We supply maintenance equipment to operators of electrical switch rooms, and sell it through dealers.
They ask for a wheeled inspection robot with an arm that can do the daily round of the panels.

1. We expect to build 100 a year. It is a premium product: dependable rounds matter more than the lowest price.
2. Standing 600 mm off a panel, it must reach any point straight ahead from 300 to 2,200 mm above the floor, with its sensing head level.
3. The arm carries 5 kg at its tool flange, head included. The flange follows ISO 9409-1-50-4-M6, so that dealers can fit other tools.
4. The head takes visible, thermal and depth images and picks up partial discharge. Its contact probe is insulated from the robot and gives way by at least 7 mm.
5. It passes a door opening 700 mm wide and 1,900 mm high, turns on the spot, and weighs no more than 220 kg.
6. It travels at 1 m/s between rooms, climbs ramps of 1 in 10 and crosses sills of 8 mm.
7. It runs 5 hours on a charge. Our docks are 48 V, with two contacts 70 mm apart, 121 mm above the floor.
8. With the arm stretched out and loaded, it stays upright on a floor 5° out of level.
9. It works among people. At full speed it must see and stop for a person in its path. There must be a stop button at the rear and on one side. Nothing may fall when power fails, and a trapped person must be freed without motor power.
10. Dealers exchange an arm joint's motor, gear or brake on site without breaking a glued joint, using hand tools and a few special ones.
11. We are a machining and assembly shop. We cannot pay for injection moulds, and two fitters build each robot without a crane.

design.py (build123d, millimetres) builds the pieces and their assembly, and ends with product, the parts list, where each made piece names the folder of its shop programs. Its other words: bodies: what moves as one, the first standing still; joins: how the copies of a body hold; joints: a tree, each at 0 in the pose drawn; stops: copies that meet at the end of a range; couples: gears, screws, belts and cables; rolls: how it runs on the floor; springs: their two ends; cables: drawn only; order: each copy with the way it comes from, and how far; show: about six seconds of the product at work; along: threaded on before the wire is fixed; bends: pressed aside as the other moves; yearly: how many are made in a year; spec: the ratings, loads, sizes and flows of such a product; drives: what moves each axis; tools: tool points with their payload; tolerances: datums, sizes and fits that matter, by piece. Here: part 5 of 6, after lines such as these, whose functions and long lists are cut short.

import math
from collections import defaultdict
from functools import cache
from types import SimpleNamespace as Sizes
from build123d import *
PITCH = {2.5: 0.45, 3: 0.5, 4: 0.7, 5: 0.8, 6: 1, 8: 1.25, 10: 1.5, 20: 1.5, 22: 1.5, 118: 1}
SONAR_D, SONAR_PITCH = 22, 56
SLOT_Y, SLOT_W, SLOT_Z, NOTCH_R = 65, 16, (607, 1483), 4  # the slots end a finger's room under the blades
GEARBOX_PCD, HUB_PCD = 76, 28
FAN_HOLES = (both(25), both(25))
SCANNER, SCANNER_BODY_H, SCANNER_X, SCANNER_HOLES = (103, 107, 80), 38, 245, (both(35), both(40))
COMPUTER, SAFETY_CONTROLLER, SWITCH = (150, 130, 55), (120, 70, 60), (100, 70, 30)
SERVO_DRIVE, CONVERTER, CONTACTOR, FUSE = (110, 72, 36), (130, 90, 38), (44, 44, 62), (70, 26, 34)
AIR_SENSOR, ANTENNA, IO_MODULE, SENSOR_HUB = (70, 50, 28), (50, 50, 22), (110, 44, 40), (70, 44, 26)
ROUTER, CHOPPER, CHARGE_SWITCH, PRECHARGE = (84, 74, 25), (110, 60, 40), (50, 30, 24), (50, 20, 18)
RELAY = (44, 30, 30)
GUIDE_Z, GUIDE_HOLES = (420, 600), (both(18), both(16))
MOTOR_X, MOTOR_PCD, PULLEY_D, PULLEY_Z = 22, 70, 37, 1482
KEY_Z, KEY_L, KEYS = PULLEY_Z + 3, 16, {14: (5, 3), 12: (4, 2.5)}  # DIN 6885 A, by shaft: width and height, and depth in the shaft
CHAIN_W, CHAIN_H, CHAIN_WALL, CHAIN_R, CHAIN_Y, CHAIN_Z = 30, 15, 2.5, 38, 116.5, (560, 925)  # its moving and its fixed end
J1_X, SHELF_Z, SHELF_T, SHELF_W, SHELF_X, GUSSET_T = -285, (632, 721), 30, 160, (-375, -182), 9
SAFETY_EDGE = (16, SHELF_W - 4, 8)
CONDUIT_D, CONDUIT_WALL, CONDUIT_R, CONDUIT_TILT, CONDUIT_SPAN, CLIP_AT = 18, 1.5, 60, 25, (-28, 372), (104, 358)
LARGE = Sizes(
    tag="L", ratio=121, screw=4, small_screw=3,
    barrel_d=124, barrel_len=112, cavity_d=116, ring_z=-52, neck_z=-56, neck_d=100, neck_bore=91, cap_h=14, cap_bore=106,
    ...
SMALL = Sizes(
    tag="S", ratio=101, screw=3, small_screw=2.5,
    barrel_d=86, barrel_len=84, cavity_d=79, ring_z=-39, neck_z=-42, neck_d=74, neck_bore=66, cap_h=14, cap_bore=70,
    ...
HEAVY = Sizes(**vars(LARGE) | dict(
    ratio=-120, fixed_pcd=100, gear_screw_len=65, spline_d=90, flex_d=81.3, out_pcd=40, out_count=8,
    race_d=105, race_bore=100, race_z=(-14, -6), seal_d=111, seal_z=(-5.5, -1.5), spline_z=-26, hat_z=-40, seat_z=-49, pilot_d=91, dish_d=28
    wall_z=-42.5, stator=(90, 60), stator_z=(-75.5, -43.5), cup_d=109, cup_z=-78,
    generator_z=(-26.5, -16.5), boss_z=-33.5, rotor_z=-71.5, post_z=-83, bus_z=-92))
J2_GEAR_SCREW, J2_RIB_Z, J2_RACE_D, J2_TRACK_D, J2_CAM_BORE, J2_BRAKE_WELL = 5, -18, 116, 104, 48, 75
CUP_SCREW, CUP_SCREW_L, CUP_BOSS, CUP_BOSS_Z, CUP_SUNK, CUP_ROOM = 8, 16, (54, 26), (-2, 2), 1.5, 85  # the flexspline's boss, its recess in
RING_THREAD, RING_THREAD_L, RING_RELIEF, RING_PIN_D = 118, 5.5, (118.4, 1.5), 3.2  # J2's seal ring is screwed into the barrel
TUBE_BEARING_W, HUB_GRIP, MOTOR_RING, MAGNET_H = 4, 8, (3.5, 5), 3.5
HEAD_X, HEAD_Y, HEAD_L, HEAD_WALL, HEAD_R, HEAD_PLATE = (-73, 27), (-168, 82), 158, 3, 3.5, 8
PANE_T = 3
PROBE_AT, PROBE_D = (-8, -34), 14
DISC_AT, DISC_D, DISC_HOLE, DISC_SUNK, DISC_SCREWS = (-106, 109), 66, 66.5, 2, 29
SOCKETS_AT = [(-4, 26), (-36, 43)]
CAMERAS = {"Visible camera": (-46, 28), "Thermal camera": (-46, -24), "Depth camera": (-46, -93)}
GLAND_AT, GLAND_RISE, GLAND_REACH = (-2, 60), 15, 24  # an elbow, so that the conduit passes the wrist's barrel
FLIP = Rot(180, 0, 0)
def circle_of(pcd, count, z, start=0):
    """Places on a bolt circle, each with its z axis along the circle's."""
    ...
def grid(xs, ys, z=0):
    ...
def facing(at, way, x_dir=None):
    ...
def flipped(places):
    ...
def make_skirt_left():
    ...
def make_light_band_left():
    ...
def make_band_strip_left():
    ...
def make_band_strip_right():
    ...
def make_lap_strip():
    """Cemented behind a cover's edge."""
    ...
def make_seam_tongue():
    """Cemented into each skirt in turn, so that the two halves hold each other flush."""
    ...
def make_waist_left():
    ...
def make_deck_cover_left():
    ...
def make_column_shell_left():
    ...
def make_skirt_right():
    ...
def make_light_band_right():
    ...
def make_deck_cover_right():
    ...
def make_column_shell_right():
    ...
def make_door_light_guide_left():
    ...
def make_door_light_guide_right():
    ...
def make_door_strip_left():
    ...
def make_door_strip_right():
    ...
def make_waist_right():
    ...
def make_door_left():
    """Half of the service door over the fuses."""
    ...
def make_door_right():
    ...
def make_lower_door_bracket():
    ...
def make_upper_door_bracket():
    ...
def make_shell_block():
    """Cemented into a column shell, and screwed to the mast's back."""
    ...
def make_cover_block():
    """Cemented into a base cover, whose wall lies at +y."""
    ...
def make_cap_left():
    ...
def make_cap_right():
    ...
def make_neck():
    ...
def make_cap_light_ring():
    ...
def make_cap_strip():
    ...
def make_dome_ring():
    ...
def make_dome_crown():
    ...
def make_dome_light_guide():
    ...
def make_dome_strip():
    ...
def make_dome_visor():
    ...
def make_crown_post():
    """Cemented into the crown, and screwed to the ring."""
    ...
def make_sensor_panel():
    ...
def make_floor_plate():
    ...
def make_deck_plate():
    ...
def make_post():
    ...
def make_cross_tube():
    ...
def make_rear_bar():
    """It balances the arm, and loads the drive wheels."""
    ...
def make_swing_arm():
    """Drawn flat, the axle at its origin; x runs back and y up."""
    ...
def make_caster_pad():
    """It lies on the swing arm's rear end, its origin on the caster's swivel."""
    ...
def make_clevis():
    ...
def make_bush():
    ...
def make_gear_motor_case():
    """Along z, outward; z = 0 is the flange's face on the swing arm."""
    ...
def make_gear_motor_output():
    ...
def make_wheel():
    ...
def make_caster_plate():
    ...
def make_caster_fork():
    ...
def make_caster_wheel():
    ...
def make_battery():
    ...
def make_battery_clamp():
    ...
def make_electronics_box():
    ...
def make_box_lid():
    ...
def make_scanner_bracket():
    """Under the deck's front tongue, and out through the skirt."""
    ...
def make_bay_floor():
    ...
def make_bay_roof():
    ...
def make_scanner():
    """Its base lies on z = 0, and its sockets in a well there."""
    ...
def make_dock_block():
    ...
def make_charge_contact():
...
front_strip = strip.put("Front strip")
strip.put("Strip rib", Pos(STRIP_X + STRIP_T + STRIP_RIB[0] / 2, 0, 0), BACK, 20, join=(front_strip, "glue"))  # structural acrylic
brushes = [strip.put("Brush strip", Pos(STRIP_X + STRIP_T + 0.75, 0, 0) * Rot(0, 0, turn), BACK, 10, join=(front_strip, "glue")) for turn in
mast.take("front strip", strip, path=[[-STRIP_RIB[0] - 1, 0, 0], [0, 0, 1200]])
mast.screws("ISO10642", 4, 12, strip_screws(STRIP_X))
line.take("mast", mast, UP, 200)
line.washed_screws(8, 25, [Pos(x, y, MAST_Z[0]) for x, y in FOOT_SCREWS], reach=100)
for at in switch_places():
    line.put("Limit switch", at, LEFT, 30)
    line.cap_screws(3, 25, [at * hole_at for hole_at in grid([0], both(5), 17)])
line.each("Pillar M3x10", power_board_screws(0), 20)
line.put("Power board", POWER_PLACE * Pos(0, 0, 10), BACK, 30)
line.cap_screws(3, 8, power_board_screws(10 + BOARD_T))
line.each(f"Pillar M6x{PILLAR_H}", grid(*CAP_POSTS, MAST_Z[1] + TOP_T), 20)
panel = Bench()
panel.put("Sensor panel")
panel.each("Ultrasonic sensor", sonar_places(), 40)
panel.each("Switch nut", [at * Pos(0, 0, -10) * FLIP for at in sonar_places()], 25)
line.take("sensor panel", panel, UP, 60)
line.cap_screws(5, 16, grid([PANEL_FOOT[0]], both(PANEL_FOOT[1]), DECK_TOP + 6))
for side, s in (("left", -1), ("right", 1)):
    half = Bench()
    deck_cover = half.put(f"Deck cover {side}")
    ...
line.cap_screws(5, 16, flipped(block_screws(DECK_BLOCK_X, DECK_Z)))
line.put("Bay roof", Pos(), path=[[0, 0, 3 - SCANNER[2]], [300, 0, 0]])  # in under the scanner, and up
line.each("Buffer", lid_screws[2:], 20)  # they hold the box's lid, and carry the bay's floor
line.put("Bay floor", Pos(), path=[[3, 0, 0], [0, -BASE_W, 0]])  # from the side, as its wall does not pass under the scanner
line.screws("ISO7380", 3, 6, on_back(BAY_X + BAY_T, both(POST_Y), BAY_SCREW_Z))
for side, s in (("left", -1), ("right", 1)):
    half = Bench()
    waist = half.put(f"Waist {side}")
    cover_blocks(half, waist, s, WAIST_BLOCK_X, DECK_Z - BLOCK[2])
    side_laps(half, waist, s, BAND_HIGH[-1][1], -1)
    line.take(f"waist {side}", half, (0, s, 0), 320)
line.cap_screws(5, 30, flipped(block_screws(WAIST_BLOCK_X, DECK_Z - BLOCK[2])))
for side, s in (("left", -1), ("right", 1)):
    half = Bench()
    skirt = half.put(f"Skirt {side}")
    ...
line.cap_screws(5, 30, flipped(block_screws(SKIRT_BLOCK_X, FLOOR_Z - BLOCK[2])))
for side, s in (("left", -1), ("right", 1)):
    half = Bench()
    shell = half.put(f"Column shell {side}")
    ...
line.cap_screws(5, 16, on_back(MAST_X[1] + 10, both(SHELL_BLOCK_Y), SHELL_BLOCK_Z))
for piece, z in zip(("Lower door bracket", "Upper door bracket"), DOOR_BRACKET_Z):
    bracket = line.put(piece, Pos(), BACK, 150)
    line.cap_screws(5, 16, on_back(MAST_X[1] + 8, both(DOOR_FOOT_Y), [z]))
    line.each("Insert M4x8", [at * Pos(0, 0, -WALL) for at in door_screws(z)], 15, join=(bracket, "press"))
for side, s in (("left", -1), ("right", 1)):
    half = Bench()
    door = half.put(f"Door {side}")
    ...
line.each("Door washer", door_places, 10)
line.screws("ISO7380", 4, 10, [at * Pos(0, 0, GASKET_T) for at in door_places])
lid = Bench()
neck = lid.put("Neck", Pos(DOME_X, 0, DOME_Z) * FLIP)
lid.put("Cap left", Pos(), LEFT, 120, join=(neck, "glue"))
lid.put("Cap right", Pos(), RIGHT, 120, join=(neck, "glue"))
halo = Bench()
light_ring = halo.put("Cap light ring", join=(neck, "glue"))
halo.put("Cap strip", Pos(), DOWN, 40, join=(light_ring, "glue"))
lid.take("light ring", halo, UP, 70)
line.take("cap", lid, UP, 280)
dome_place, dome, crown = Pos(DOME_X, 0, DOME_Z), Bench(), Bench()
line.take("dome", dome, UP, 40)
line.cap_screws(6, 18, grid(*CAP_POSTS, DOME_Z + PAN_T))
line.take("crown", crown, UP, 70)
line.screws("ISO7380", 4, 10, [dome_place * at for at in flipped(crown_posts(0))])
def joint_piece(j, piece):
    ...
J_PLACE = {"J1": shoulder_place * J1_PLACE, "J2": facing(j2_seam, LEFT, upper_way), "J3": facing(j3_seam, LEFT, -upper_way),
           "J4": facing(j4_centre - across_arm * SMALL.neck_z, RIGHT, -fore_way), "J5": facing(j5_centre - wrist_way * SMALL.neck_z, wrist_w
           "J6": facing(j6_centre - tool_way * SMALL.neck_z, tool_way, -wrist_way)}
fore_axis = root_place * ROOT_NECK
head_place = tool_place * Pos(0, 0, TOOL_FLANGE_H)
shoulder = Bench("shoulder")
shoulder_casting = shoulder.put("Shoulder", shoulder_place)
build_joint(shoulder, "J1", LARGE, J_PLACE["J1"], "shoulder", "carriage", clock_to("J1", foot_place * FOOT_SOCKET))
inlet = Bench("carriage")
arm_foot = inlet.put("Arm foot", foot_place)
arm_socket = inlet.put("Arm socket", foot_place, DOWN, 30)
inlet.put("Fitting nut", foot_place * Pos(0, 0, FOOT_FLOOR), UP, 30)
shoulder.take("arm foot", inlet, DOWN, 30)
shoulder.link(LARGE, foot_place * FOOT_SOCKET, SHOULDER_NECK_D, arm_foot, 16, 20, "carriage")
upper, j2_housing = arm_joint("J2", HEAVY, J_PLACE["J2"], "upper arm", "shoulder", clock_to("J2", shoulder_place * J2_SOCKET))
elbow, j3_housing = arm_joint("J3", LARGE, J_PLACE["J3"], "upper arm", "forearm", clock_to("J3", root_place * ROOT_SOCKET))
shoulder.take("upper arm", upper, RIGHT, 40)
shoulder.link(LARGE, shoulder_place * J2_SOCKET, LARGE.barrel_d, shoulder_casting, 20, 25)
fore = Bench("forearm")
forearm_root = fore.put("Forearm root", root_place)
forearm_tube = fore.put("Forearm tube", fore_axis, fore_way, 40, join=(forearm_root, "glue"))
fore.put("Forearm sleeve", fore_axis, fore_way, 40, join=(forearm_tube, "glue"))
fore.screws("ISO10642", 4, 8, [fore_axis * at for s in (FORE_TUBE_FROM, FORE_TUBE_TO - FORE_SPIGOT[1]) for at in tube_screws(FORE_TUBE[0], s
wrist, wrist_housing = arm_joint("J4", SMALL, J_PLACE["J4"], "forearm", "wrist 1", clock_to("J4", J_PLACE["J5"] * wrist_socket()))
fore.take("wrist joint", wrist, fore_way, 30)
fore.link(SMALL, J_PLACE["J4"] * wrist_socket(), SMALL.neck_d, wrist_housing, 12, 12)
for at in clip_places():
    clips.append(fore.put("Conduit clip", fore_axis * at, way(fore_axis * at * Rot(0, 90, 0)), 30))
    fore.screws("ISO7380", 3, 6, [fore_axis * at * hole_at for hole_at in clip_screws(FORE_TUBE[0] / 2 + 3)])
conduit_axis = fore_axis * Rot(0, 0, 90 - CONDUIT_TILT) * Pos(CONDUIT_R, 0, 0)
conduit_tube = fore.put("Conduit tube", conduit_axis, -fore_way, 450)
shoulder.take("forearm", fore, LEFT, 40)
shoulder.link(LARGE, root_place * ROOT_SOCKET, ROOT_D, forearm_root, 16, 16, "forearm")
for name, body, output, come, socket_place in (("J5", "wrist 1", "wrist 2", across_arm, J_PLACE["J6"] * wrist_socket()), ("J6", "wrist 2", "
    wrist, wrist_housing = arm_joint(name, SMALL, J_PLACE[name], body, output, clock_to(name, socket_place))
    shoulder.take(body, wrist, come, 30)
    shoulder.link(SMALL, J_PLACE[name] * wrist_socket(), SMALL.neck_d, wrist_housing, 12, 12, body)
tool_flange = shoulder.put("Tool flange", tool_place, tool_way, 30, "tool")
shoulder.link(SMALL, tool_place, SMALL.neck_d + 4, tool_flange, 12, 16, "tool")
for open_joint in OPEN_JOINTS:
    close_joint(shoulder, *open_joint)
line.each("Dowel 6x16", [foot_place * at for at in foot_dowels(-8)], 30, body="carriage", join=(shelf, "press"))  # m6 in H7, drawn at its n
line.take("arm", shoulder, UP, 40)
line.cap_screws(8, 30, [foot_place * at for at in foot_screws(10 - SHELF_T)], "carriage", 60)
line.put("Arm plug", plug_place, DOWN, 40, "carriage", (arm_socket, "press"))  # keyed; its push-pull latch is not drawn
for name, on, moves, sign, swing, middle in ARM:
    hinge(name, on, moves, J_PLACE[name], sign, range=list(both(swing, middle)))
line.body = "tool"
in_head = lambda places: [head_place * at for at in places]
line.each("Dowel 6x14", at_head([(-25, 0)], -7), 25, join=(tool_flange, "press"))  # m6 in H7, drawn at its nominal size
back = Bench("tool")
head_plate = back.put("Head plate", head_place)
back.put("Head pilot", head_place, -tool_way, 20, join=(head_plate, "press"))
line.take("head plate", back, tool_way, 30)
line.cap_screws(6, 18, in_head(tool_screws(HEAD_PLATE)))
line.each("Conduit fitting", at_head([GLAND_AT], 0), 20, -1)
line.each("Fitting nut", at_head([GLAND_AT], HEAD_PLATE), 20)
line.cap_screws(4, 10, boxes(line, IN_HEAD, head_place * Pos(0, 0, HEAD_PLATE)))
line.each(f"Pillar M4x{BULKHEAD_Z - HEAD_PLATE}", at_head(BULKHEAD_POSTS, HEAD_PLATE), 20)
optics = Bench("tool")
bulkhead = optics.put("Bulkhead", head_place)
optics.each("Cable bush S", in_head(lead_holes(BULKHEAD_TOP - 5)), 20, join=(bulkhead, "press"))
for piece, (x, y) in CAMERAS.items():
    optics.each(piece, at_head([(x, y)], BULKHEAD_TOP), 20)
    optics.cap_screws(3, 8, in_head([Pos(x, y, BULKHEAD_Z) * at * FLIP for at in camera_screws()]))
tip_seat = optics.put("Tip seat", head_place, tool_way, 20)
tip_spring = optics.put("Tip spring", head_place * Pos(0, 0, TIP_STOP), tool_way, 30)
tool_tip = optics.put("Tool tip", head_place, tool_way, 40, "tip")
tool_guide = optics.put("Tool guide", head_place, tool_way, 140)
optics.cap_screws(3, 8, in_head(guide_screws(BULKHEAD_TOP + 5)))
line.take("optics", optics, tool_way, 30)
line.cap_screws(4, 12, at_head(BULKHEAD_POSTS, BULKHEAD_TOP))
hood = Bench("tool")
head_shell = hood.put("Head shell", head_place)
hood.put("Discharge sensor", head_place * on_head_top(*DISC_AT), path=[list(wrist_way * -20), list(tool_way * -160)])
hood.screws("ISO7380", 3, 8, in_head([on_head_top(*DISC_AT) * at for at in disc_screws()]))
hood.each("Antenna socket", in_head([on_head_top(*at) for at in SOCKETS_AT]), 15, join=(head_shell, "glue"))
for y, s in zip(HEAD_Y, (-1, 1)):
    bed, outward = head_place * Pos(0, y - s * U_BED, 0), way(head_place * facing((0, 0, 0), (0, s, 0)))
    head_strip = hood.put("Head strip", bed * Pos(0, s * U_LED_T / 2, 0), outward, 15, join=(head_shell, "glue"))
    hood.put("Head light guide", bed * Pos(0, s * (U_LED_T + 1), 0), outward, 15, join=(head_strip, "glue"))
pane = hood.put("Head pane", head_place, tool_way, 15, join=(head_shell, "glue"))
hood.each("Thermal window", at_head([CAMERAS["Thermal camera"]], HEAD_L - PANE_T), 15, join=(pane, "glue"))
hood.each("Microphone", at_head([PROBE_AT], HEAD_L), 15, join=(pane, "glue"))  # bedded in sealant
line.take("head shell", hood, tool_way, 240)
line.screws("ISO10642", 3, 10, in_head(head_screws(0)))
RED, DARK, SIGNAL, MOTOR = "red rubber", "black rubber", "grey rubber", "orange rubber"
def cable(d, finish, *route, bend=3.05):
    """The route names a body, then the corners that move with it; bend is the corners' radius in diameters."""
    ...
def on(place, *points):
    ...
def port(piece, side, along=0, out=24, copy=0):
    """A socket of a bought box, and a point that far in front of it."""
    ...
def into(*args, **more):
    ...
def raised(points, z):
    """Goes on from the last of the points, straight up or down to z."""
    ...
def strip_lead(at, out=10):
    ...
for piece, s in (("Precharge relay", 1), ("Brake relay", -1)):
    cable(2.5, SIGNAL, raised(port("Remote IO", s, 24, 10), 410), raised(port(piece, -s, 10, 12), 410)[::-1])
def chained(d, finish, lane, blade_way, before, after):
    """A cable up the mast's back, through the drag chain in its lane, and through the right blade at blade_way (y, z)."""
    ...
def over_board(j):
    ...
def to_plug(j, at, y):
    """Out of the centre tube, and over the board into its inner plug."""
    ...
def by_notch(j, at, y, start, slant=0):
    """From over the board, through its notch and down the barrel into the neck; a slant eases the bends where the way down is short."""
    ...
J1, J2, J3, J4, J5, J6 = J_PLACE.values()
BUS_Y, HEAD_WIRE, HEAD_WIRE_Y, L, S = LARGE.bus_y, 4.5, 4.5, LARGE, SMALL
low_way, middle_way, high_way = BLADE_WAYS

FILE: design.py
chained(2, SIGNAL, 10.5, (SLOT_Y - 1.8, low_way - 2), [raised(port("Remote IO", 1, -8, 12), 420), (8, CHAIN_Y + 10.5, 458)], [on(edge_place, (-38, 50, -4), (-SAFETY_EDGE[0] / 2, 50, -4))])
INLET_Z = J1_SEAM - SHELF_Z[1] - 14
cable(L.bus_d, RED, "carriage", on(J1, (0, BUS_Y, INLET_Z), (0, BUS_Y, -20)), "shoulder", to_plug(L, J1, BUS_Y))
cable(L.bus_d, RED, "shoulder", on(J1, (L.plug_r, BUS_Y, over_board(L)), (34, BUS_Y, over_board(L))), on(J2, (0, BUS_Y, 8)), "upper arm", to_plug(L, J2, BUS_Y))
cable(L.bus_d, RED, "upper arm", by_notch(HEAVY, J2, BUS_Y, L.plug_r, 2 * L.bus_d), by_notch(L, J3, BUS_Y, L.plug_r)[::-1])
cable(3, SIGNAL, "upper arm", to_plug(L, J3, BUS_Y)[::-1], "forearm", on(J3, (0, BUS_Y, 10)), on(fore_axis, (0, 0, 0), (0, 0, 70), (0, 0, 380)), by_notch(S, J4, -2, S.plug_r)[::-1])
lane_x, lane_y, beside = 4.6, 1.6, 8.8  # the wrist's supply, in the centre tubes and in the barrels
past_board = lambda j, at: on(at, (lane_x, lane_y, over_board(j))) + by_notch(j, at, beside, 0)[1:]
cable(4, RED, "carriage", on(J1, (lane_x, lane_y, INLET_Z), (lane_x, lane_y, -20)), "shoulder", on(J1, (lane_x, lane_y, over_board(L)), (34, beside, over_board(L))),
      on(J2, (lane_x, lane_y, 14)), "upper arm", past_board(HEAVY, J2), past_board(L, J3)[::-1], "forearm", on(J3, (lane_x, lane_y, 14)), on(fore_axis, (-6, 4, 0), (-6, 4, 70), (-6, 4, 380)),
      by_notch(S, J4, 1.6, S.plug_r)[::-1])
for body, output, here, there in (("forearm", "wrist 1", J4, J5), ("wrist 1", "wrist 2", J5, J6)):
    cable(S.bus_d, RED, body, to_plug(S, here, 0)[::-1], output, by_notch(S, there, 0, S.plug_r)[::-1])
cable(HEAD_WIRE, SIGNAL, "carriage", on(J1, (0, HEAD_WIRE_Y, INLET_Z), (0, HEAD_WIRE_Y, -20)),
      "shoulder", on(J1, (0, HEAD_WIRE_Y, over_board(L)), (34, HEAD_WIRE_Y, over_board(L))), on(J2, (0, HEAD_WIRE_Y, 10)),
      "upper arm", by_notch(HEAVY, J2, HEAD_WIRE_Y, 0), by_notch(L, J3, HEAD_WIRE_Y, 0)[::-1], "forearm", on(J3, (0, HEAD_WIRE_Y, 10)), on(fore_axis, (6, 0, 0), (6, 0, 60)),
      on(conduit_axis, (-CONDUIT_R, 0, CLIP_AT[0]), (1, 0, CLIP_AT[0]), (1, 0, CONDUIT_SPAN[1])))
cable(14, "dark grey rubber", "forearm", on(conduit_axis, (0, 0, CONDUIT_SPAN[1] - 8), (0, 0, CONDUIT_SPAN[1] + 44)), "wrist 1", (-750, 125, 1215),
      "tool", on(head_place, (-8, 160, -142), (GLAND_AT[0], 172, -GLAND_RISE), (GLAND_AT[0], GLAND_AT[1] + GLAND_REACH - 10, -GLAND_RISE)))
for at, body, j in zip(J_PLACE.values(), ("shoulder", "upper arm", "upper arm", "forearm", "wrist 1", "wrist 2"), (L, HEAVY, L, S, S, S)):
    cable(j.lead_d - 1, MOTOR, body, on(at, (0, j.lead_r, j.stator_z[0]), (0, j.lead_r, j.board_z)))
    cable(2, DARK, body, on(at, (0, 2.5 - j.brake_d / 2, j.brake_z), (0, 2.5 - j.brake_d / 2, j.board_z)))

# ---- in the head
in_box = lambda *points: on(head_place, *points)
cable(HEAD_WIRE, SIGNAL, "tool", in_box((*GLAND_AT, HEAD_PLATE + 6), (*GLAND_AT, 45), (8, 20, 45), (8, -50, 45)), into("Sensor hub", -1, 20, 18))
for k, (x, y) in enumerate(CAMERAS.values()):
    cable(2.5, SIGNAL, "tool", in_box((x + 18, y, 116), (-20, y, 116), (-20, y, 70), (0, -80 - 5 * k, 50)), into("Sensor hub", -1, 8 - 5 * k, 10))
for k, start in enumerate((in_box((HEAD_X[1] - HEAD_WALL - 8, *DISC_AT), (7, *DISC_AT), (9, DISC_AT[0], 70)), in_box((*PROBE_AT, HEAD_L - PANE_T), (*PROBE_AT, 130), (12, -48, 112), (12, -48, 70)),
                           *[on(head_place * on_head_top(*at), (0, 0, -HEAD_WALL), (0, 0, -14)) for at in SOCKETS_AT], *[strip_lead(at, 14) for at in in_head(head_leads())])):
    cable(2, SIGNAL, "tool", start, in_box((-2, -96 - 3 * k, 56)), into("Sensor hub", -1, -8 - 3 * k, 8))

# ================================================================ pieces
BLACK, GREY, TURQUOISE = "#303033 plastic", "#9699a1 plastic", "#62c8d2 plastic"
SILVER, FRAME, ANODISED = "#a9acb2 paint", "dark grey paint", "aluminium"
ALUMINIUM, SHEET, STEEL, CASTING = "aluminium 6061-T6", "aluminium 5052-H32", "mild steel S235", "aluminium A356"
PIECES = {}


def made(material, finish, *names, **more):
    for name in names:
        PIECES[name] = {"folder": name.lower().replace(" ", "_"), "material": material, "finish": finish, **more}


def bought(name, sold_as, material, finish, grams, threads=(), **more):
    PIECES[name] = {"bought": sold_as, "material": material, "finish": finish, "grams": grams, **({"threads": list(threads)} if threads else {}), **more}


def threads(d, depth, places, male=False):
    return [{"male": male, "d": d, "pitch": PITCH[d], "from": spot(at), "to": spot(at, z=-depth)} for at in places]


made("ABS", BLACK, "Skirt left", "Skirt right", "Deck cover left", "Deck cover right", "Cap left", "Cap right", "Door left", "Door right")
made("ABS", GREY, "Waist left", "Waist right", "Column shell left", "Column shell right", "Cover block", "Shell block", "Crown post")
made("ABS", BLACK, "Lap strip", "Seam tongue")
made("acrylic", TURQUOISE, "Light band left", "Light band right", "Door light guide left", "Door light guide right", "Head light guide")
made("resin", TURQUOISE, "Cap light ring")
made("PA12", TURQUOISE, "Dome light guide")
made("PA12", "#303033 paint", "Dome visor", "Sensor panel")
made("PA12", "black plastic", "Lower door bracket", "Upper door bracket", "Dock block", "Conduit clip", "Belt guard")
made("ABS", "#c4c6cb paint", "Dome crown")
made(SHEET, "#303033 paint", "Neck")
made("aluminium 6063-T6", "#3a3a3e paint", "Head shell")
made("acrylic", "#4c4d51 smoked clear", "Head pane")
made("acetal (POM)", "black plastic", "Tool guide", "Tip seat")
made("PVC", "black plastic", "Conduit tube")
made(STEEL, FRAME, "Floor plate", "Deck plate", "Post", "Cross tube", "Rear bar")
made(STEEL, "zinc steel", "Battery clamp", "Caster pad")
made(SHEET, ANODISED, "Electronics box", "Box lid", "Bulkhead")
made(SHEET, "#e4e5e8 paint", "Bay floor", "Bay roof")
made(SHEET, "#85888f paint", "Front strip")
made(SHEET, ANODISED, "Dome ring")
made("copper", "nickel", "Charge contact")
made("aluminium 6063-T6", ANODISED, "Mast", "Strip rib", "Chain guide")
made(ALUMINIUM, ANODISED, "Swing arm", "Clevis", "Foot plate", "Top plate", "Carriage", "Nut bracket", "Shelf", "Arm foot", "Forearm sleeve", "Tool flange",
     "Upper tube", "Forearm tube", "Head pilot")
made(ALUMINIUM, "black anodised aluminium", "Head plate", "Scanner bracket")
made("aluminium 7075-T6", ANODISED, "Blade")
made(CASTING, SILVER, "Shoulder", "Joint housing L", "Joint housing S", "Forearm root")
made("brass C360", "brass", "Tool tip")
made("spring steel", "blackened steel", "Tip spring")
made("FR4", "green", "Power board", "Drive board L", "Drive board S")

for j, size, scale_of in ((LARGE, "size 25, 120:1", 1), (SMALL, "size 17, 100:1", 0.36)):
    weigh = lambda grams: round(grams * scale_of)
    made(ALUMINIUM, ANODISED, *[f"{piece} {j.tag}" for piece in ("Motor housing", "Rear plate", "Seal ring", "Encoder hub")])
    made(ALUMINIUM, "#6f7176 paint", f"Joint cap {j.tag}")
    made("aluminium 7075-T6", ANODISED, f"Output flange {j.tag}")
    made("alloy steel 42CrMo4", "steel", f"Rotor shaft {j.tag}")
    made("stainless steel 304", "stainless steel", f"Centre tube {j.tag}")
    for piece, grams in (("Circular spline", 190), ("Flexspline", 130), ("Wave generator", 150)):
        bought(f"{piece} {j.tag}", f"hollow strain wave reducer set, {size}", "steel", "steel", weigh(grams))
    race = f"crossed-roller bearing {j.race_bore} x {j.gear_d} with mounting holes"
    bought(f"Output bearing outer {j.tag}", race, "steel", "steel", weigh(430))
    bought(f"Output bearing inner {j.tag}", race, "steel", "steel", weigh(260), threads(j.screw, j.spline_z - j.race_z[0] - 1, output_screws(j, j.spline_z)))
    brake = f"power-off brake 48 V {8 if j is LARGE else 5} W, {2 if j is LARGE else 0.5} N m"
    bought(f"Brake {j.tag}", brake, "steel", "blackened steel", weigh(190))
    bought(f"Brake disc {j.tag}", brake, "steel", "steel", 18 if j is LARGE else 5)
    bought(f"Brake hub {j.tag}", f"square drive hub, bore {j.shaft_d - 1}", "steel", "steel", 14 if j is LARGE else 4)
    bought(f"Motor encoder ring {j.tag}", f"reflective code ring {j.encoder_d} mm, 180 lines an inch", "aluminium", "aluminium", weigh(6))
    for piece in ("Tube bearing inner", "Tube bearing outer"):
        bought(f"{piece} {j.tag}", f"sealed ball bearing {j.tube_bearing_name}, {j.tube[0]} x {j.tube_bearing_d} x {TUBE_BEARING_W}", "steel", "steel", weigh(3.5))
    bought(f"Output encoder ring {j.tag}", f"encoder ring magnet NdFeB N42SH, diametral, {j.magnet_d} x {j.tube[0]} x {MAGNET_H}", "steel", "nickel", weigh(16))
    bought(f"Lip seal {j.tag}", f"shaft seal {j.spline_d} x {j.seal_d} x {j.seal_z[1] - j.seal_z[0]}", "rubber NBR", "black rubber", weigh(6))
    bought(f"Wave spring {j.tag}", f"wave spring washer for a {j.bearing[1]} bore, free height 2", "spring steel", "steel", 1, flexible=True)
    bought(f"Cable bush {j.tag}", f"nylon cable bush for a {j.tube[1]} hole", "PA6", "black plastic", 0.4)
    for piece in ("Bearing inner", "Bearing outer"):
        PIECES[f"{piece} {j.tag}"] = {"bought": f"BEARING {j.bearing_name}"}
    PIECES[f"Cap seal {j.tag}"] = {"bought": f"ORING {j.cavity_d - 3}x1.5", "material": "rubber NBR"}

for j, watts, torque, stator_grams, rotor_grams in ((LARGE, 500, 1.65, 610, 230), (HEAVY, 500, 2.1, 660, 370), (SMALL, 100, 0.32, 155, 61)):
    motor = f"frameless servo motor {j.stator[0]} mm, {j.stator_z[1] - j.stator_z[0]:g} long, 48 V {watts} W, {torque} N m continuous"
    bought(joint_piece(j, "Stator"), motor, "steel", "copper", stator_grams)
    bought(joint_piece(j, "Rotor"), motor, "steel", "blackened steel", rotor_grams)

made(CASTING, SILVER, "Joint housing J2", threads=threads(RING_THREAD, RING_THREAD_L, [Pos()]))
made(ALUMINIUM, ANODISED, "Seal ring J2", threads=threads(RING_THREAD, -HEAVY.race_z[1], [Pos()], True))
made(ALUMINIUM, ANODISED, "Motor housing J2", "Rear plate J2")
made("aluminium 7075-T6", ANODISED, "Output flange J2", "Bearing clamp J2")
made("alloy steel 42CrMo4", "steel", "Rotor shaft J2")
for piece, grams in (("Circular spline", 440), ("Flexspline", 120), ("Wave generator", 330)):
    bought(f"{piece} J2", "hollow strain wave reducer set, cup type, size 32, 120:1", "steel", "steel", grams)
for piece, grams in (("Output bearing outer", 95), ("Output bearing inner", 65)):
    bought(f"{piece} J2", f"thin crossed-roller bearing RA10008, {HEAVY.race_bore} x {J2_RACE_D} x {HEAVY.race_z[1] - HEAVY.race_z[0]}", "steel", "steel", grams)
PIECES["Cup screw with thread lock"] = {"bought": f"ISO4762 M{CUP_SCREW}x{CUP_SCREW_L}"}
bought("Lip seal J2", f"shaft seal {J2_TRACK_D} x {HEAVY.seal_d} x {HEAVY.seal_z[1] - HEAVY.seal_z[0]:g}", "rubber NBR", "black rubber", 7)

for piece, grams in (("Caster plate", 160), ("Caster fork", 260), ("Caster wheel", 180)):
    bought(piece, "swivel caster 75, polyurethane tread, 100 kg", *(("PA6", "#3c3a3c plastic") if "wheel" in piece else ("steel", "zinc steel")), grams)
gear_motor = "servo gear motor 48 V 200 W with encoder, 0.8 N m brake with hand release, and 20:1 planetary gearbox"
bought("Gear motor case", gear_motor, "aluminium", "black paint", 2300)
bought("Gear motor output", gear_motor, "steel", "steel", 250, threads(5, 12, circle_of(HUB_PCD, 4, 25)))
bought("Wheel", "drive wheel 170 x 50, polyurethane on aluminium", "aluminium", "#6d6568 plastic", 1500)
bought("Bush", "flanged bronze bush 12 x 16 x 11", "bronze", "bronze", 10)
bought("Battery", "LiFePO4 battery 48 V 40 Ah, 15 in series, with management board, protection and thermistor", "steel", "#27456e paint", 25000)
bought("Computer", "fanless computer 12 V 45 W with arm controller", "aluminium", "black paint", 1500)
bought("Safety controller", "two-channel safety controller 24 V 5 W", "PC", "yellow plastic", 350)
bought("Network switch", "network switch 12 V 4 W", "steel", "dark grey paint", 250)
bought("Servo drive", "servo drive 48 V 15 A, 45 A peak, with 24 V logic supply, brake output and safe torque off", "aluminium", "black paint", 400)
bought("Converter 24 V", "isolated converter 48 V to 24 V 200 W", "aluminium", "aluminium", 600)
bought("Converter 12 V", "isolated converter 48 V to 12 V 100 W", "aluminium", "aluminium", 500)
bought("Contactor", "DC contactor 48 V 100 A, coil 24 V", "PA6", "black plastic", 200)
bought("Main fuse", "fuse 58 V 60 A in its holder", "PA6", "black plastic", 80)
bought("Brake chopper", "brake chopper for 48 V drives, on at 57 V, with its 5 ohm resistor", "aluminium", "aluminium", 350)
bought("Charge switch", "charging switch 60 V 15 A: relay, ideal diode and electronic fuse", "aluminium", "black paint", 70)
bought("Precharge resistor", "precharge resistor 22 ohm in an aluminium case", "aluminium", "aluminium", 30)
for piece in ("Precharge relay", "Brake relay"):
    bought(piece, "two-channel safety relay with forced contacts, 60 V 6 A, coils 24 V", "PA6", "yellow plastic", 60)
bought("Arm socket", "keyed push-pull hybrid socket M20 x 1.5: 48 V 30 A and 10 A, logic, brakes, 12 V, CAN and Ethernet", "brass", "nickel", 45, threads(20, 14, [FLIP], True))
bought("Arm plug", "keyed push-pull hybrid plug, angled", "PA6", "#55575c plastic", 40)
bought("Safety edge", "self-adhesive safety switching edge 16 x 8, two channels, 24 V", "rubber", "black rubber", 18)
bought("Router", "Wi-Fi and cellular router 12 V 6 W, with serial port and switched output", "aluminium", "dark grey paint", 130)
bought("Air sensor", "gas, temperature and humidity sensor 12 V 1 W", "ABS", "white plastic", 90)
bought("Antenna", "Wi-Fi and cellular antenna", "ABS", "black plastic", 50)
bought("Fan", "fan 60 x 15, 24 V 2 W", "PBT", "black plastic", 45, threads(4, 15, grid(*FAN_HOLES, 15)))
bought("Laser scanner", "safety laser scanner 275 degrees, 107 x 103 x 80, with two safety outputs and Ethernet, 24 V 4 W", "PC", "black plastic", 670,
       threads(5, 10, flipped(grid(*SCANNER_HOLES))))
bought("Ultrasonic sensor", "ultrasonic range sensor 22 mm, 24 V 0.5 W", "PBT", "#a9aeb6 plastic", 20, threads(SONAR_D, 26, [Pos()], True))
bought("Stop button", "emergency stop button 22 mm, two channels, 24 V", "PA6", "red plastic", 60, threads(22, 14, [Pos()], True))
bought("Release button", "hold-to-run push button 22 mm, two channels, 24 V", "PA6", "blue plastic", 40, threads(22, 14, [Pos()], True))
bought("Axis selector", "selector switch 22 mm, 9 positions, coded, 24 V", "PA6", "black plastic", 45, threads(22, 14, [Pos()], True))
bought("Isolator", "rotary isolator switch 22 mm, 60 V 63 A", "PA6", "black plastic", 130, threads(22, 12, [FLIP], True))
bought("Switch gasket", "EPDM washer 22 x 29 x 1.2", "rubber", "black rubber", 0.4)
bought("Door washer", "EPDM washer 4 x 8 x 1.2", "rubber", "black rubber", 0.1)
bought("Grommet", "rubber cable bush for a 22 hole", "rubber", "black rubber", 3)
bought("Edge guard", "rubber edge protector, 190 long", "rubber", "black rubber", 6)
bought("Switch nut", "lock nut M22 x 1.5", "PA6", "black plastic", 2, threads(22, 6, [Pos(0, 0, 6)]))
bought("Remote IO", "safety input and output module 24 V 3 W", "PC", "yellow plastic", 220)
bought("Sensor hub", "sensor interface and network switch 12 V 2 W", "aluminium", "black paint", 90)
for piece, length, volts in (("Band strip left", 1250, 24), ("Band strip right", 1250, 24), ("Door strip left", 880, 24), ("Door strip right", 880, 24),
                             ("Cap strip", 570, 24), ("Dome strip", 195, 12), ("Head strip", 250, 12)):
    bought(piece, f"LED strip in a PVC jacket that bends both ways, cyan, {volts} V {length / 250:.1f} W, cut to {length} for the {piece.lower()}", "PVC", "white plastic", round(length / 65))
bought("Rail", "linear guide, size 20, 1000 long", "steel", "steel", 2200)
bought("Guide block", "linear guide, size 20, 1000 long", "steel", "steel", 300, threads(5, 8, grid(*GUIDE_HOLES, 30)))
bought("Ball screw", "ball screw 20 x 10 with machined ends", "steel", "steel", 2480)
bought("Ball nut", "ball screw 20 x 10 with machined ends", "steel", "steel", 330)
for piece, sold_as, grams in (("Fixed", "BK15 bearing support with angular-contact pair", 560), ("Floating", "BF15 bearing support", 380)):
    bought(f"{piece} support", sold_as, "steel", "blackened steel", grams)
    bought(f"{piece} race", sold_as, "steel", "steel", grams // 14)
for piece, finish, grams in (("Screw brake", "blackened steel", 300), ("Screw brake disc", "steel", 50)):
    bought(piece, "power-off brake 48 V 7 W, 1.3 N m, bore 12 with keyway", "steel", finish, grams)  # the loaded lift asks 0.5
servo = "servo motor 48 V 400 W with absolute encoder and power-off brake"
bought("Lift motor", servo, "aluminium", "black paint", 1600, threads(5, 11, circle_of(MOTOR_PCD, 4, 0, 45)))
bought("Lift motor shaft", servo, "steel", "steel", 75)
for kind, bore in (("Motor", 14), ("Screw", 12)):
    bought(f"{kind} key", f"parallel key DIN 6885 A {KEYS[bore][0]} x {KEYS[bore][0]} x {KEY_L}", "steel", "steel", round(KEYS[bore][0] ** 2 * KEY_L / 135, 1))
    bought(f"{kind} pulley", f"toothed pulley HTD 5M, 24 teeth, bore {bore} with keyway", "aluminium", "aluminium", 65, threads(4, 15 - bore / 2, [facing((0, -15, 4), LEFT)]))
bought("Belt", "toothed belt HTD 380-5M-15", "rubber", "black rubber", 22)
bought("Buffer", "rubber buffer 15 x 18 with M4 stud", "rubber", "black rubber", 7, threads(4, 10, [Pos()], True))
bought("Limit switch", "inductive limit switch 24 V", "PBT", "orange plastic", 35)
bought("Chain end", "end bracket with strain relief, sold with its drag chain 30 x 15, radius 38, 500 long", "PA6", "black plastic", 45)
bought("Brush strip", "self-adhesive brush seal 28 wide", "PA6", "black plastic", 25, flexible=True)
for piece, sold_as, grams in (("Visible camera", "zoom camera 12 V 4 W", 260), ("Thermal camera", "thermal camera 12 V 2 W", 110), ("Depth camera", "stereo depth camera 12 V 3 W", 130)):
    bought(piece, sold_as, "aluminium", "black paint", grams, threads(3, 6, flipped(camera_screws())))
bought("Discharge sensor", "partial-discharge sensor 12 V 0.5 W", "ABS", "#8a4f32 plastic", 110, threads(3, 7, [Pos(0, 0, -HEAD_WALL) * at for at in disc_screws()]))
bought("Microphone", "ultrasonic microphone 12 V", "stainless steel", "stainless steel", 12)
bought("Antenna socket", "SMA antenna socket", "brass", "brass", 4)
bought("Thermal window", "germanium window 20 x 3", "glass", "#4c4d51 plastic", 5)
bought("Conduit fitting", "panel socket M20 x 1.5 for 12 V and Ethernet, with its angled conduit plug", "PA6", "black plastic", 25, threads(20, HEAD_PLATE + 6, [FLIP], True))
bought("Fitting nut", "lock nut M20 x 1.5", "PA6", "black plastic", 2, threads(20, 5, [Pos(0, 0, 5)]))
PIECES["Locking nut"] = {"bought": "ISO7040 M8"}

PILLAR_STUD = {2.5: 13, 3: 12, 4: 6, 6: 10}


def pillar_sizes(name):
    d, length = (float(v) if "." in v else int(v) for v in name.split(" M")[1].split("x"))
    return d, length, 6 if d == 3 and length < 30 else PILLAR_STUD[d]

for name in PLACES:
    kind, _, size = name.rpartition(" ")
    for standard, called in SCREW_NAMES.items():
        if kind == called:
            PIECES[name] = {"bought": f"{standard} {size}"}
    if kind in ("Dowel", "Insert", "Nut", "Washer") and size[-1].isdigit():
        PIECES[name] = {"bought": {"Dowel": "ISO2338", "Insert": "INSERT", "Nut": "ISO4032", "Washer": "ISO7089"}[kind] + " " + size}
    if kind == "Pull dowel":
        d, length = map(int, size.split("x"))
        bought(name, f"hardened dowel pin with pulling thread DIN 7979 D {size}", "steel", "steel", round(d * d * length / 180, 1))
    if kind == "Pillar":
        d, length, stud = pillar_sizes(name)
        bought(name, f"hexagonal spacer {size}, male and female", "steel", "zinc steel", round(d * d * length / 55, 1),
               threads(d, stud, [Pos()], True) + threads(d, min(3 * d, length - 2), [Pos(0, 0, length)]))


def copies(name, piece):
    return [at * piece for at in PLACES[name]]


TREE = ["base", "left swing arm", "right swing arm", *[f"caster fork {k}" for k in range(1, 5)], "carriage", "shoulder", "upper arm", "forearm", "wrist 1", "wrist 2", "tool"]

if __name__ == "__main__":
    assembly = Compound(children=[
        *copies("Floor plate", make_floor_plate()),  # Floor plate
        *copies("Post", make_post()),  # Post
        *copies("Deck plate", make_deck_plate()),  # Deck plate
        *copies("Cross tube", make_cross_tube()),  # Cross tube
        *copies("Rear bar", make_rear_bar()),  # Rear bar
        *copies("Grommet", make_grommet()),  # Grommet
        *copies("Edge guard", make_edge_guard()),  # Edge guard
        *copies("Caster plate", make_caster_plate()),  # Caster plate
        *copies("Caster fork", make_caster_fork()),  # Caster fork
        *copies("Caster wheel", make_caster_wheel()),  # Caster wheel
        *copies("Locking nut", make_locking_nut()),  # Locking nut
        *copies("Battery", make_battery()),  # Battery
        *copies("Battery clamp", make_battery_clamp()),  # Battery clamp
        *copies("Swing arm", make_swing_arm()),  # Swing arm
        *copies("Bush", make_bush()),  # Bush
        *copies("Clevis", make_clevis()),  # Clevis
        *copies("Gear motor case", make_gear_motor_case()),  # Gear motor case
        *copies("Gear motor output", make_gear_motor_output()),  # Gear motor output
        *copies("Wheel", make_wheel()),  # Wheel
        *copies("Caster pad", make_caster_pad()),  # Caster pad
        *copies("Electronics box", make_electronics_box()),  # Electronics box
        *copies("Fan", make_fan()),  # Fan
        *copies("Computer", boxed(COMPUTER)),  # Computer
        *copies("Safety controller", boxed(SAFETY_CONTROLLER)),  # Safety controller
        *copies("Network switch", boxed(SWITCH)),  # Network switch
        *copies("Box lid", make_box_lid()),  # Box lid
        *copies("Buffer", make_buffer()),  # Buffer
        *copies("Dock block", make_dock_block()),  # Dock block
        *copies("Charge contact", make_charge_contact()),  # Charge contact
        *copies("Servo drive", boxed(SERVO_DRIVE)),  # Servo drive
        *copies("Converter 24 V", boxed(CONVERTER)),  # Converter 24 V
        *copies("Converter 12 V", boxed(CONVERTER)),  # Converter 12 V
        *copies("Contactor", boxed(CONTACTOR)),  # Contactor
        *copies("Main fuse", boxed(FUSE)),  # Main fuse
        *copies("Remote IO", boxed(IO_MODULE)),  # Remote IO
        *copies("Brake chopper", boxed(CHOPPER)),  # Brake chopper
        *copies("Charge switch", boxed(CHARGE_SWITCH)),  # Charge switch
        *copies("Precharge resistor", boxed(PRECHARGE)),  # Precharge resistor
        *copies("Precharge relay", boxed(RELAY)),  # Precharge relay
        *copies("Brake relay", boxed(RELAY)),  # Brake relay
        *copies("Power board", make_power_board()),  # Power board
        *copies("Mast", make_mast()),  # Mast
        *copies("Rail", make_rail()),  # Rail
        *copies("Guide block", make_guide_block()),  # Guide block
        *copies("Ball screw", make_ball_screw()),  # Ball screw
        *copies("Ball nut", make_ball_nut()),  # Ball nut
        *copies("Nut bracket", make_nut_bracket()),  # Nut bracket
        *copies("Floating support", make_floating_support()),  # Floating support
        *copies("Floating race", make_floating_race()),  # Floating race
        *copies("Fixed support", make_fixed_support()),  # Fixed support
        *copies("Fixed race", make_fixed_race()),  # Fixed race
        *copies("Carriage", make_carriage()),  # Carriage
        *copies("Blade", make_blade()),  # Blade
        *copies("Shelf", make_shelf()),  # Shelf
        *copies("Safety edge", make_safety_edge()),  # Safety edge
        *copies("Chain guide", make_chain_guide()),  # Chain guide
        *copies("Chain end", make_chain_end()),  # Chain end
        *copies("Foot plate", make_foot_plate()),  # Foot plate
        *copies("Screw brake", make_screw_brake()),  # Screw brake
        *copies("Screw brake disc", make_screw_brake_disc()),  # Screw brake disc
        *copies("Top plate", make_top_plate()),  # Top plate
        *copies("Lift motor", make_lift_motor()),  # Lift motor
        *copies("Lift motor shaft", make_lift_motor_shaft()),  # Lift motor shaft
        *copies("Motor pulley", make_motor_pulley()),  # Motor pulley
        *copies("Screw pulley", make_screw_pulley()),  # Screw pulley
        *copies("Belt", make_belt()),  # Belt
        *copies("Belt guard", make_belt_guard()),  # Belt guard
        *copies("Front strip", make_front_strip()),  # Front strip
        *copies("Strip rib", make_strip_rib()),  # Strip rib
        *copies("Brush strip", make_brush()),  # Brush strip
        *copies("Limit switch", make_limit_switch()),  # Limit switch
        *copies("Sensor panel", make_sensor_panel()),  # Sensor panel
        *copies("Ultrasonic sensor", make_sonar()),  # Ultrasonic sensor
        *copies("Switch nut", make_switch_nut()),  # Switch nut
        *copies("Deck cover left", make_deck_cover_left()),  # Deck cover left
        *copies("Cover block", make_cover_block()),  # Cover block
        *copies("Deck cover right", make_deck_cover_right()),  # Deck cover right
        *copies("Bay roof", make_bay_roof()),  # Bay roof
        *copies("Bay floor", make_bay_floor()),  # Bay floor
        *copies("Laser scanner", make_scanner()),  # Laser scanner
        *copies("Scanner bracket", make_scanner_bracket()),  # Scanner bracket
        *copies("Waist left", make_waist_left()),  # Waist left
        *copies("Waist right", make_waist_right()),  # Waist right
        *copies("Switch gasket", make_switch_gasket()),  # Switch gasket
        *copies("Stop button", make_stop_button()),  # Stop button
        *copies("Skirt left", make_skirt_left()),  # Skirt left
        *copies("Light band left", make_light_band_left()),  # Light band left
        *copies("Skirt right", make_skirt_right()),  # Skirt right
        *copies("Light band right", make_light_band_right()),  # Light band right
        *copies("Band strip left", make_band_strip_left()),  # Band strip left
        *copies("Band strip right", make_band_strip_right()),  # Band strip right
        *copies("Lap strip", make_lap_strip()),  # Lap strip
        *copies("Seam tongue", make_seam_tongue()),  # Seam tongue
        *copies("Column shell left", make_column_shell_left()),  # Column shell left
        *copies("Shell block", make_shell_block()),  # Shell block
        *copies("Column shell right", make_column_shell_right()),  # Column shell right
        *copies("Lower door bracket", make_lower_door_bracket()),  # Lower door bracket
        *copies("Upper door bracket", make_upper_door_bracket()),  # Upper door bracket
        *copies("Door left", make_door_left()),  # Door left
        *copies("Door light guide left", make_door_light_guide_left()),  # Door light guide left
        *copies("Door right", make_door_right()),  # Door right
        *copies("Door light guide right", make_door_light_guide_right()),  # Door light guide right
        *copies("Door strip left", make_door_strip_left()),  # Door strip left
        *copies("Door strip right", make_door_strip_right()),  # Door strip right
        *copies("Release button", make_release_button()),  # Release button
        *copies("Axis selector", make_axis_selector()),  # Axis selector
        *copies("Isolator", make_isolator()),  # Isolator
        *copies("Door washer", make_door_washer()),  # Door washer
        *copies("Neck", make_neck()),  # Neck
        *copies("Cap left", make_cap_left()),  # Cap left
        *copies("Cap right", make_cap_right()),  # Cap right
        *copies("Cap light ring", make_cap_light_ring()),  # Cap light ring
        *copies("Cap strip", make_cap_strip()),  # Cap strip
        *copies("Dome ring", make_dome_ring()),  # Dome ring
        *copies("Air sensor", boxed(AIR_SENSOR)),  # Air sensor
        *copies("Router", boxed(ROUTER)),  # Router
        *copies("Antenna", boxed(ANTENNA)),  # Antenna
        *copies("Dome crown", make_dome_crown()),  # Dome crown
        *copies("Crown post", make_crown_post()),  # Crown post
        *copies("Dome light guide", make_dome_light_guide()),  # Dome light guide
        *copies("Dome strip", make_dome_strip()),  # Dome strip
        *copies("Dome visor", make_dome_visor()),  # Dome visor
        *copies("Shoulder", make_shoulder()),  # Shoulder
        *copies("Motor housing L", make_motor_housing(LARGE)),  # Motor housing L
        *copies("Bearing outer L", make_bearing_outer(LARGE)),  # Bearing outer L
        *copies("Bearing inner L", make_bearing_inner(LARGE)),  # Bearing inner L
        *copies("Stator L", make_stator(LARGE)),  # Stator L
        *copies("Rotor shaft L", make_rotor_shaft(LARGE)),  # Rotor shaft L
        *copies("Rotor L", make_rotor(LARGE)),  # Rotor L
        *copies("Wave spring L", make_wave_spring(LARGE)),  # Wave spring L
        *copies("Rear plate L", make_rear_plate(LARGE)),  # Rear plate L
        *copies("Brake L", make_brake_body(LARGE)),  # Brake L
        *copies("Brake hub L", make_brake_hub(LARGE)),  # Brake hub L
        *copies("Brake disc L", make_brake_disc(LARGE)),  # Brake disc L
        *copies("Encoder hub L", make_encoder_hub(LARGE)),  # Encoder hub L

        *copies("Motor encoder ring L", make_motor_encoder(LARGE)),  # Motor encoder ring L
        *copies("Centre tube L", make_centre_tube(LARGE)),  # Centre tube L
        *copies("Tube bearing outer L", make_tube_bearing_outer(LARGE)),  # Tube bearing outer L
        *copies("Tube bearing inner L", make_tube_bearing_inner(LARGE)),  # Tube bearing inner L
        *copies("Output encoder ring L", make_output_encoder(LARGE)),  # Output encoder ring L
        *copies("Drive board L", make_drive_board(LARGE)),  # Drive board L
        *copies("Flexspline L", make_flexspline(LARGE)),  # Flexspline L
        *copies("Wave generator L", make_wave_generator(LARGE)),  # Wave generator L
        *copies("Output bearing outer L", make_outer_race(LARGE)),  # Output bearing outer L
        *copies("Output bearing inner L", make_inner_race(LARGE)),  # Output bearing inner L
        *copies("Seal ring L", make_seal_ring(LARGE)),  # Seal ring L
        *copies("Circular spline L", make_circular_spline(LARGE)),  # Circular spline L
        *copies("Lip seal L", make_lip_seal(LARGE)),  # Lip seal L
        *copies("Output flange L", make_output_flange(LARGE)),  # Output flange L
        *copies("Cable bush L", make_cable_bush(LARGE)),  # Cable bush L
        *copies("Arm foot", make_arm_foot()),  # Arm foot
        *copies("Arm socket", make_arm_socket()),  # Arm socket
        *copies("Arm plug", make_arm_plug()),  # Arm plug
        *copies("Joint cap L", make_joint_cap(LARGE)),  # Joint cap L
        *copies("Cap seal L", make_cap_seal(LARGE)),  # Cap seal L
        *copies("Joint housing L", make_joint_housing(LARGE)),  # Joint housing L
        *copies("Joint housing J2", make_joint_housing(HEAVY)),  # Joint housing J2
        *copies("Output flange J2", make_output_flange(HEAVY)),  # Output flange J2
        *copies("Output bearing outer J2", make_outer_race_j2()),  # Output bearing outer J2
        *copies("Output bearing inner J2", make_inner_race_j2()),  # Output bearing inner J2
        *copies("Bearing clamp J2", make_bearing_clamp_j2()),  # Bearing clamp J2
        *copies("Flexspline J2", make_flexspline_j2()),  # Flexspline J2
        *copies("Cup screw with thread lock", make_screw("ISO4762", CUP_SCREW, CUP_SCREW_L)),  # Cup screw with thread lock
        *copies("Seal ring J2", make_seal_ring_j2()),  # Seal ring J2
        *copies("Lip seal J2", make_lip_seal(HEAVY)),  # Lip seal J2
        *copies("Circular spline J2", make_circular_spline_j2()),  # Circular spline J2
        *copies("Motor housing J2", make_motor_housing(HEAVY)),  # Motor housing J2
        *copies("Stator J2", make_stator(HEAVY)),  # Stator J2
        *copies("Rotor shaft J2", make_rotor_shaft(HEAVY)),  # Rotor shaft J2
        *copies("Rotor J2", make_rotor(HEAVY)),  # Rotor J2
        *copies("Rear plate J2", make_rear_plate(HEAVY)),  # Rear plate J2
        *copies("Wave generator J2", make_wave_generator_j2()),  # Wave generator J2
        *copies("Upper tube", make_upper_tube()),  # Upper tube
        *copies("Forearm root", make_forearm_root()),  # Forearm root
        *copies("Forearm tube", make_forearm_tube()),  # Forearm tube
        *copies("Forearm sleeve", make_forearm_sleeve()),  # Forearm sleeve
        *copies("Joint housing S", make_joint_housing(SMALL)),  # Joint housing S
        *copies("Motor housing S", make_motor_housing(SMALL)),  # Motor housing S
        *copies("Bearing outer S", make_bearing_outer(SMALL)),  # Bearing outer S
        *copies("Bearing inner S", make_bearing_inner(SMALL)),  # Bearing inner S
        *copies("Stator S", make_stator(SMALL)),  # Stator S
        *copies("Rotor shaft S", make_rotor_shaft(SMALL)),  # Rotor shaft S
        *copies("Rotor S", make_rotor(SMALL)),  # Rotor S
        *copies("Wave spring S", make_wave_spring(SMALL)),  # Wave spring S
        *copies("Rear plate S", make_rear_plate(SMALL)),  # Rear plate S
        *copies("Brake S", make_brake_body(SMALL)),  # Brake S
        *copies("Brake hub S", make_brake_hub(SMALL)),  # Brake hub S
        *copies("Brake disc S", make_brake_disc(SMALL)),  # Brake disc S
        *copies("Encoder hub S", make_encoder_hub(SMALL)),  # Encoder hub S
        *copies("Motor encoder ring S", make_motor_encoder(SMALL)),  # Motor encoder ring S
        *copies("Centre tube S", make_centre_tube(SMALL)),  # Centre tube S
        *copies("Tube bearing outer S", make_tube_bearing_outer(SMALL)),  # Tube bearing outer S
        *copies("Tube bearing inner S", make_tube_bearing_inner(SMALL)),  # Tube bearing inner S
        *copies("Output encoder ring S", make_output_encoder(SMALL)),  # Output encoder ring S
        *copies("Drive board S", make_drive_board(SMALL)),  # Drive board S
        *copies("Flexspline S", make_flexspline(SMALL)),  # Flexspline S
        *copies("Wave generator S", make_wave_generator(SMALL)),  # Wave generator S
        *copies("Output bearing outer S", make_outer_race(SMALL)),  # Output bearing outer S
        *copies("Output bearing inner S", make_inner_race(SMALL)),  # Output bearing inner S
        *copies("Seal ring S", make_seal_ring(SMALL)),  # Seal ring S
        *copies("Circular spline S", make_circular_spline(SMALL)),  # Circular spline S
        *copies("Lip seal S", make_lip_seal(SMALL)),  # Lip seal S
        *copies("Output flange S", make_output_flange(SMALL)),  # Output flange S
        *copies("Cable bush S", make_cable_bush(SMALL)),  # Cable bush S
        *copies("Joint cap S", make_joint_cap(SMALL)),  # Joint cap S
        *copies("Cap seal S", make_cap_seal(SMALL)),  # Cap seal S
        *copies("Conduit clip", make_conduit_clip()),  # Conduit clip
        *copies("Conduit tube", make_conduit_tube()),  # Conduit tube
        *copies("Tool flange", make_tool_flange()),  # Tool flange
        *copies("Head plate", make_head_plate()),  # Head plate
        *copies("Head pilot", make_head_pilot()),  # Head pilot
        *copies("Conduit fitting", make_conduit_fitting()),  # Conduit fitting
        *copies("Fitting nut", make_fitting_nut()),  # Fitting nut
        *copies("Sensor hub", boxed(SENSOR_HUB)),  # Sensor hub
        *copies("Bulkhead", make_bulkhead()),  # Bulkhead
        *copies("Visible camera", make_visible_camera()),  # Visible camera
        *copies("Thermal camera", make_thermal_camera()),  # Thermal camera
        *copies("Depth camera", make_depth_camera()),  # Depth camera
        *copies("Tip seat", make_tip_seat()),  # Tip seat
        *copies("Tip spring", make_tip_spring()),  # Tip spring
        *copies("Tool tip", make_tool_tip()),  # Tool tip
        *copies("Tool guide", make_tool_guide()),  # Tool guide
        *copies("Head shell", make_head_shell()),  # Head shell
        *copies("Discharge sensor", make_discharge_sensor()),  # Discharge sensor
        *copies("Antenna socket", make_antenna_socket()),  # Antenna socket
        *copies("Head strip", make_head_strip()),  # Head strip
        *copies("Head light guide", make_head_light_guide()),  # Head light guide
        *copies("Head pane", make_head_pane()),  # Head pane
        *copies("Thermal window", make_thermal_window()),  # Thermal window
        *copies("Microphone", make_microphone()),  # Microphone
        *copies("Button screw M3x6", make_screw("ISO7380", 3, 6)),  # Button screw M3x6
        *copies("Button screw M3x8", make_screw("ISO7380", 3, 8)),  # Button screw M3x8
        *copies("Button screw M4x8", make_screw("ISO7380", 4, 8)),  # Button screw M4x8
        *copies("Button screw M4x10", make_screw("ISO7380", 4, 10)),  # Button screw M4x10
        *copies("Cap screw M2.5x8", make_screw("ISO4762", 2.5, 8)),  # Cap screw M2.5x8
        *copies("Cap screw M2.5x14", make_screw("ISO4762", 2.5, 14)),  # Cap screw M2.5x14
        *copies("Cap screw M3x8", make_screw("ISO4762", 3, 8)),  # Cap screw M3x8
        *copies("Cap screw M3x12", make_screw("ISO4762", 3, 12)),  # Cap screw M3x12
        *copies("Cap screw M3x20", make_screw("ISO4762", 3, 20)),  # Cap screw M3x20
        *copies("Cap screw M3x25", make_screw("ISO4762", 3, 25)),  # Cap screw M3x25
        *copies("Cap screw M3x35", make_screw("ISO4762", 3, 35)),  # Cap screw M3x35
        *copies("Cap screw M4x10", make_screw("ISO4762", 4, 10)),  # Cap screw M4x10
        *copies("Cap screw M4x12", make_screw("ISO4762", 4, 12)),  # Cap screw M4x12
        *copies("Cap screw M4x35", make_screw("ISO4762", 4, 35)),  # Cap screw M4x35
        *copies("Cap screw M5x16", make_screw("ISO4762", 5, 16)),  # Cap screw M5x16
        *copies("Cap screw M5x20", make_screw("ISO4762", 5, 20)),  # Cap screw M5x20
        *copies("Cap screw M5x30", make_screw("ISO4762", 5, 30)),  # Cap screw M5x30
        *copies("Cap screw M5x65", make_screw("ISO4762", 5, 65)),  # Cap screw M5x65
        *copies("Cap screw M6x8", make_screw("ISO4762", 6, 8)),  # Cap screw M6x8
        *copies("Cap screw M6x18", make_screw("ISO4762", 6, 18)),  # Cap screw M6x18
        *copies("Cap screw M6x20", make_screw("ISO4762", 6, 20)),  # Cap screw M6x20
        *copies("Cap screw M6x40", make_screw("ISO4762", 6, 40)),  # Cap screw M6x40
        *copies("Cap screw M6x50", make_screw("ISO4762", 6, 50)),  # Cap screw M6x50
        *copies("Cap screw M8x16", make_screw("ISO4762", 8, 16)),  # Cap screw M8x16
        *copies("Cap screw M8x20", make_screw("ISO4762", 8, 20)),  # Cap screw M8x20
        *copies("Cap screw M8x25", make_screw("ISO4762", 8, 25)),  # Cap screw M8x25
        *copies("Cap screw M8x30", make_screw("ISO4762", 8, 30)),  # Cap screw M8x30
        *copies("Countersunk screw M3x8", make_screw("ISO10642", 3, 8)),  # Countersunk screw M3x8
        *copies("Countersunk screw M3x10", make_screw("ISO10642", 3, 10)),  # Countersunk screw M3x10
        *copies("Countersunk screw M3x12", make_screw("ISO10642", 3, 12)),  # Countersunk screw M3x12
        *copies("Countersunk screw M3x16", make_screw("ISO10642", 3, 16)),  # Countersunk screw M3x16
        *copies("Countersunk screw M4x8", make_screw("ISO10642", 4, 8)),  # Countersunk screw M4x8
        *copies("Countersunk screw M4x10", make_screw("ISO10642", 4, 10)),  # Countersunk screw M4x10
        *copies("Countersunk screw M4x12", make_screw("ISO10642", 4, 12)),  # Countersunk screw M4x12
        *copies("Countersunk screw M4x16", make_screw("ISO10642", 4, 16)),  # Countersunk screw M4x16
        *copies("Countersunk screw M4x20", make_screw("ISO10642", 4, 20)),  # Countersunk screw M4x20
        *copies("Countersunk screw M4x25", make_screw("ISO10642", 4, 25)),  # Countersunk screw M4x25
        *copies("Countersunk screw M8x25", make_screw("ISO10642", 8, 25)),  # Countersunk screw M8x25
        *copies("Dowel 6x14", make_dowel(6, 14)),  # Dowel 6x14
        *copies("Dowel 6x16", make_dowel(6, 16)),  # Dowel 6x16
        *copies("Dowel 6x50", make_dowel(6, 50)),  # Dowel 6x50
        *copies("Dowel 8x45", make_dowel(8, 45)),  # Dowel 8x45
        *copies("Dowel 12x45", make_dowel(12, 45)),  # Dowel 12x45
        *copies("Insert M4x8", make_insert(4, 8)),  # Insert M4x8
        *copies("Insert M5x8", make_insert(5, 8)),  # Insert M5x8
        *copies("Motor key", make_key(14)),  # Motor key
        *copies("Nut M4", make_nut(4)),  # Nut M4
        *copies("Pillar M2.5x26", make_pillar(2.5, 26, 13)),  # Pillar M2.5x26
        *copies("Pillar M3x10", make_pillar(3, 10, 6)),  # Pillar M3x10
        *copies("Pillar M3x26", make_pillar(3, 26, 6)),  # Pillar M3x26
        *copies("Pillar M3x30", make_pillar(3, 30, 12)),  # Pillar M3x30
        *copies("Pillar M4x50", make_pillar(4, 50, 6)),  # Pillar M4x50
        *copies("Pillar M4x80", make_pillar(4, 80, 6)),  # Pillar M4x80
        *copies("Pillar M4x88", make_pillar(4, 88, 6)),  # Pillar M4x88
        *copies("Pillar M6x104", make_pillar(6, 104, 10)),  # Pillar M6x104
        *copies("Pull dowel 4x12", make_pull_dowel(4, 12)),  # Pull dowel 4x12
        *copies("Pull dowel 6x16", make_pull_dowel(6, 16)),  # Pull dowel 6x16
        *copies("Pull dowel 6x20", make_pull_dowel(6, 20)),  # Pull dowel 6x20
        *copies("Screw key", make_key(12)),  # Screw key
        *copies("Set screw M3x5", make_screw("ISO4026", 3, 5)),  # Set screw M3x5
        *copies("Set screw M3x8", make_screw("ISO4026", 3, 8)),  # Set screw M3x8
        *copies("Set screw M4x8", make_screw("ISO4026", 4, 8)),  # Set screw M4x8
        *copies("Washer M5", make_washer(5)),  # Washer M5
        *copies("Washer M8", make_washer(8)),  # Washer M8
    ])
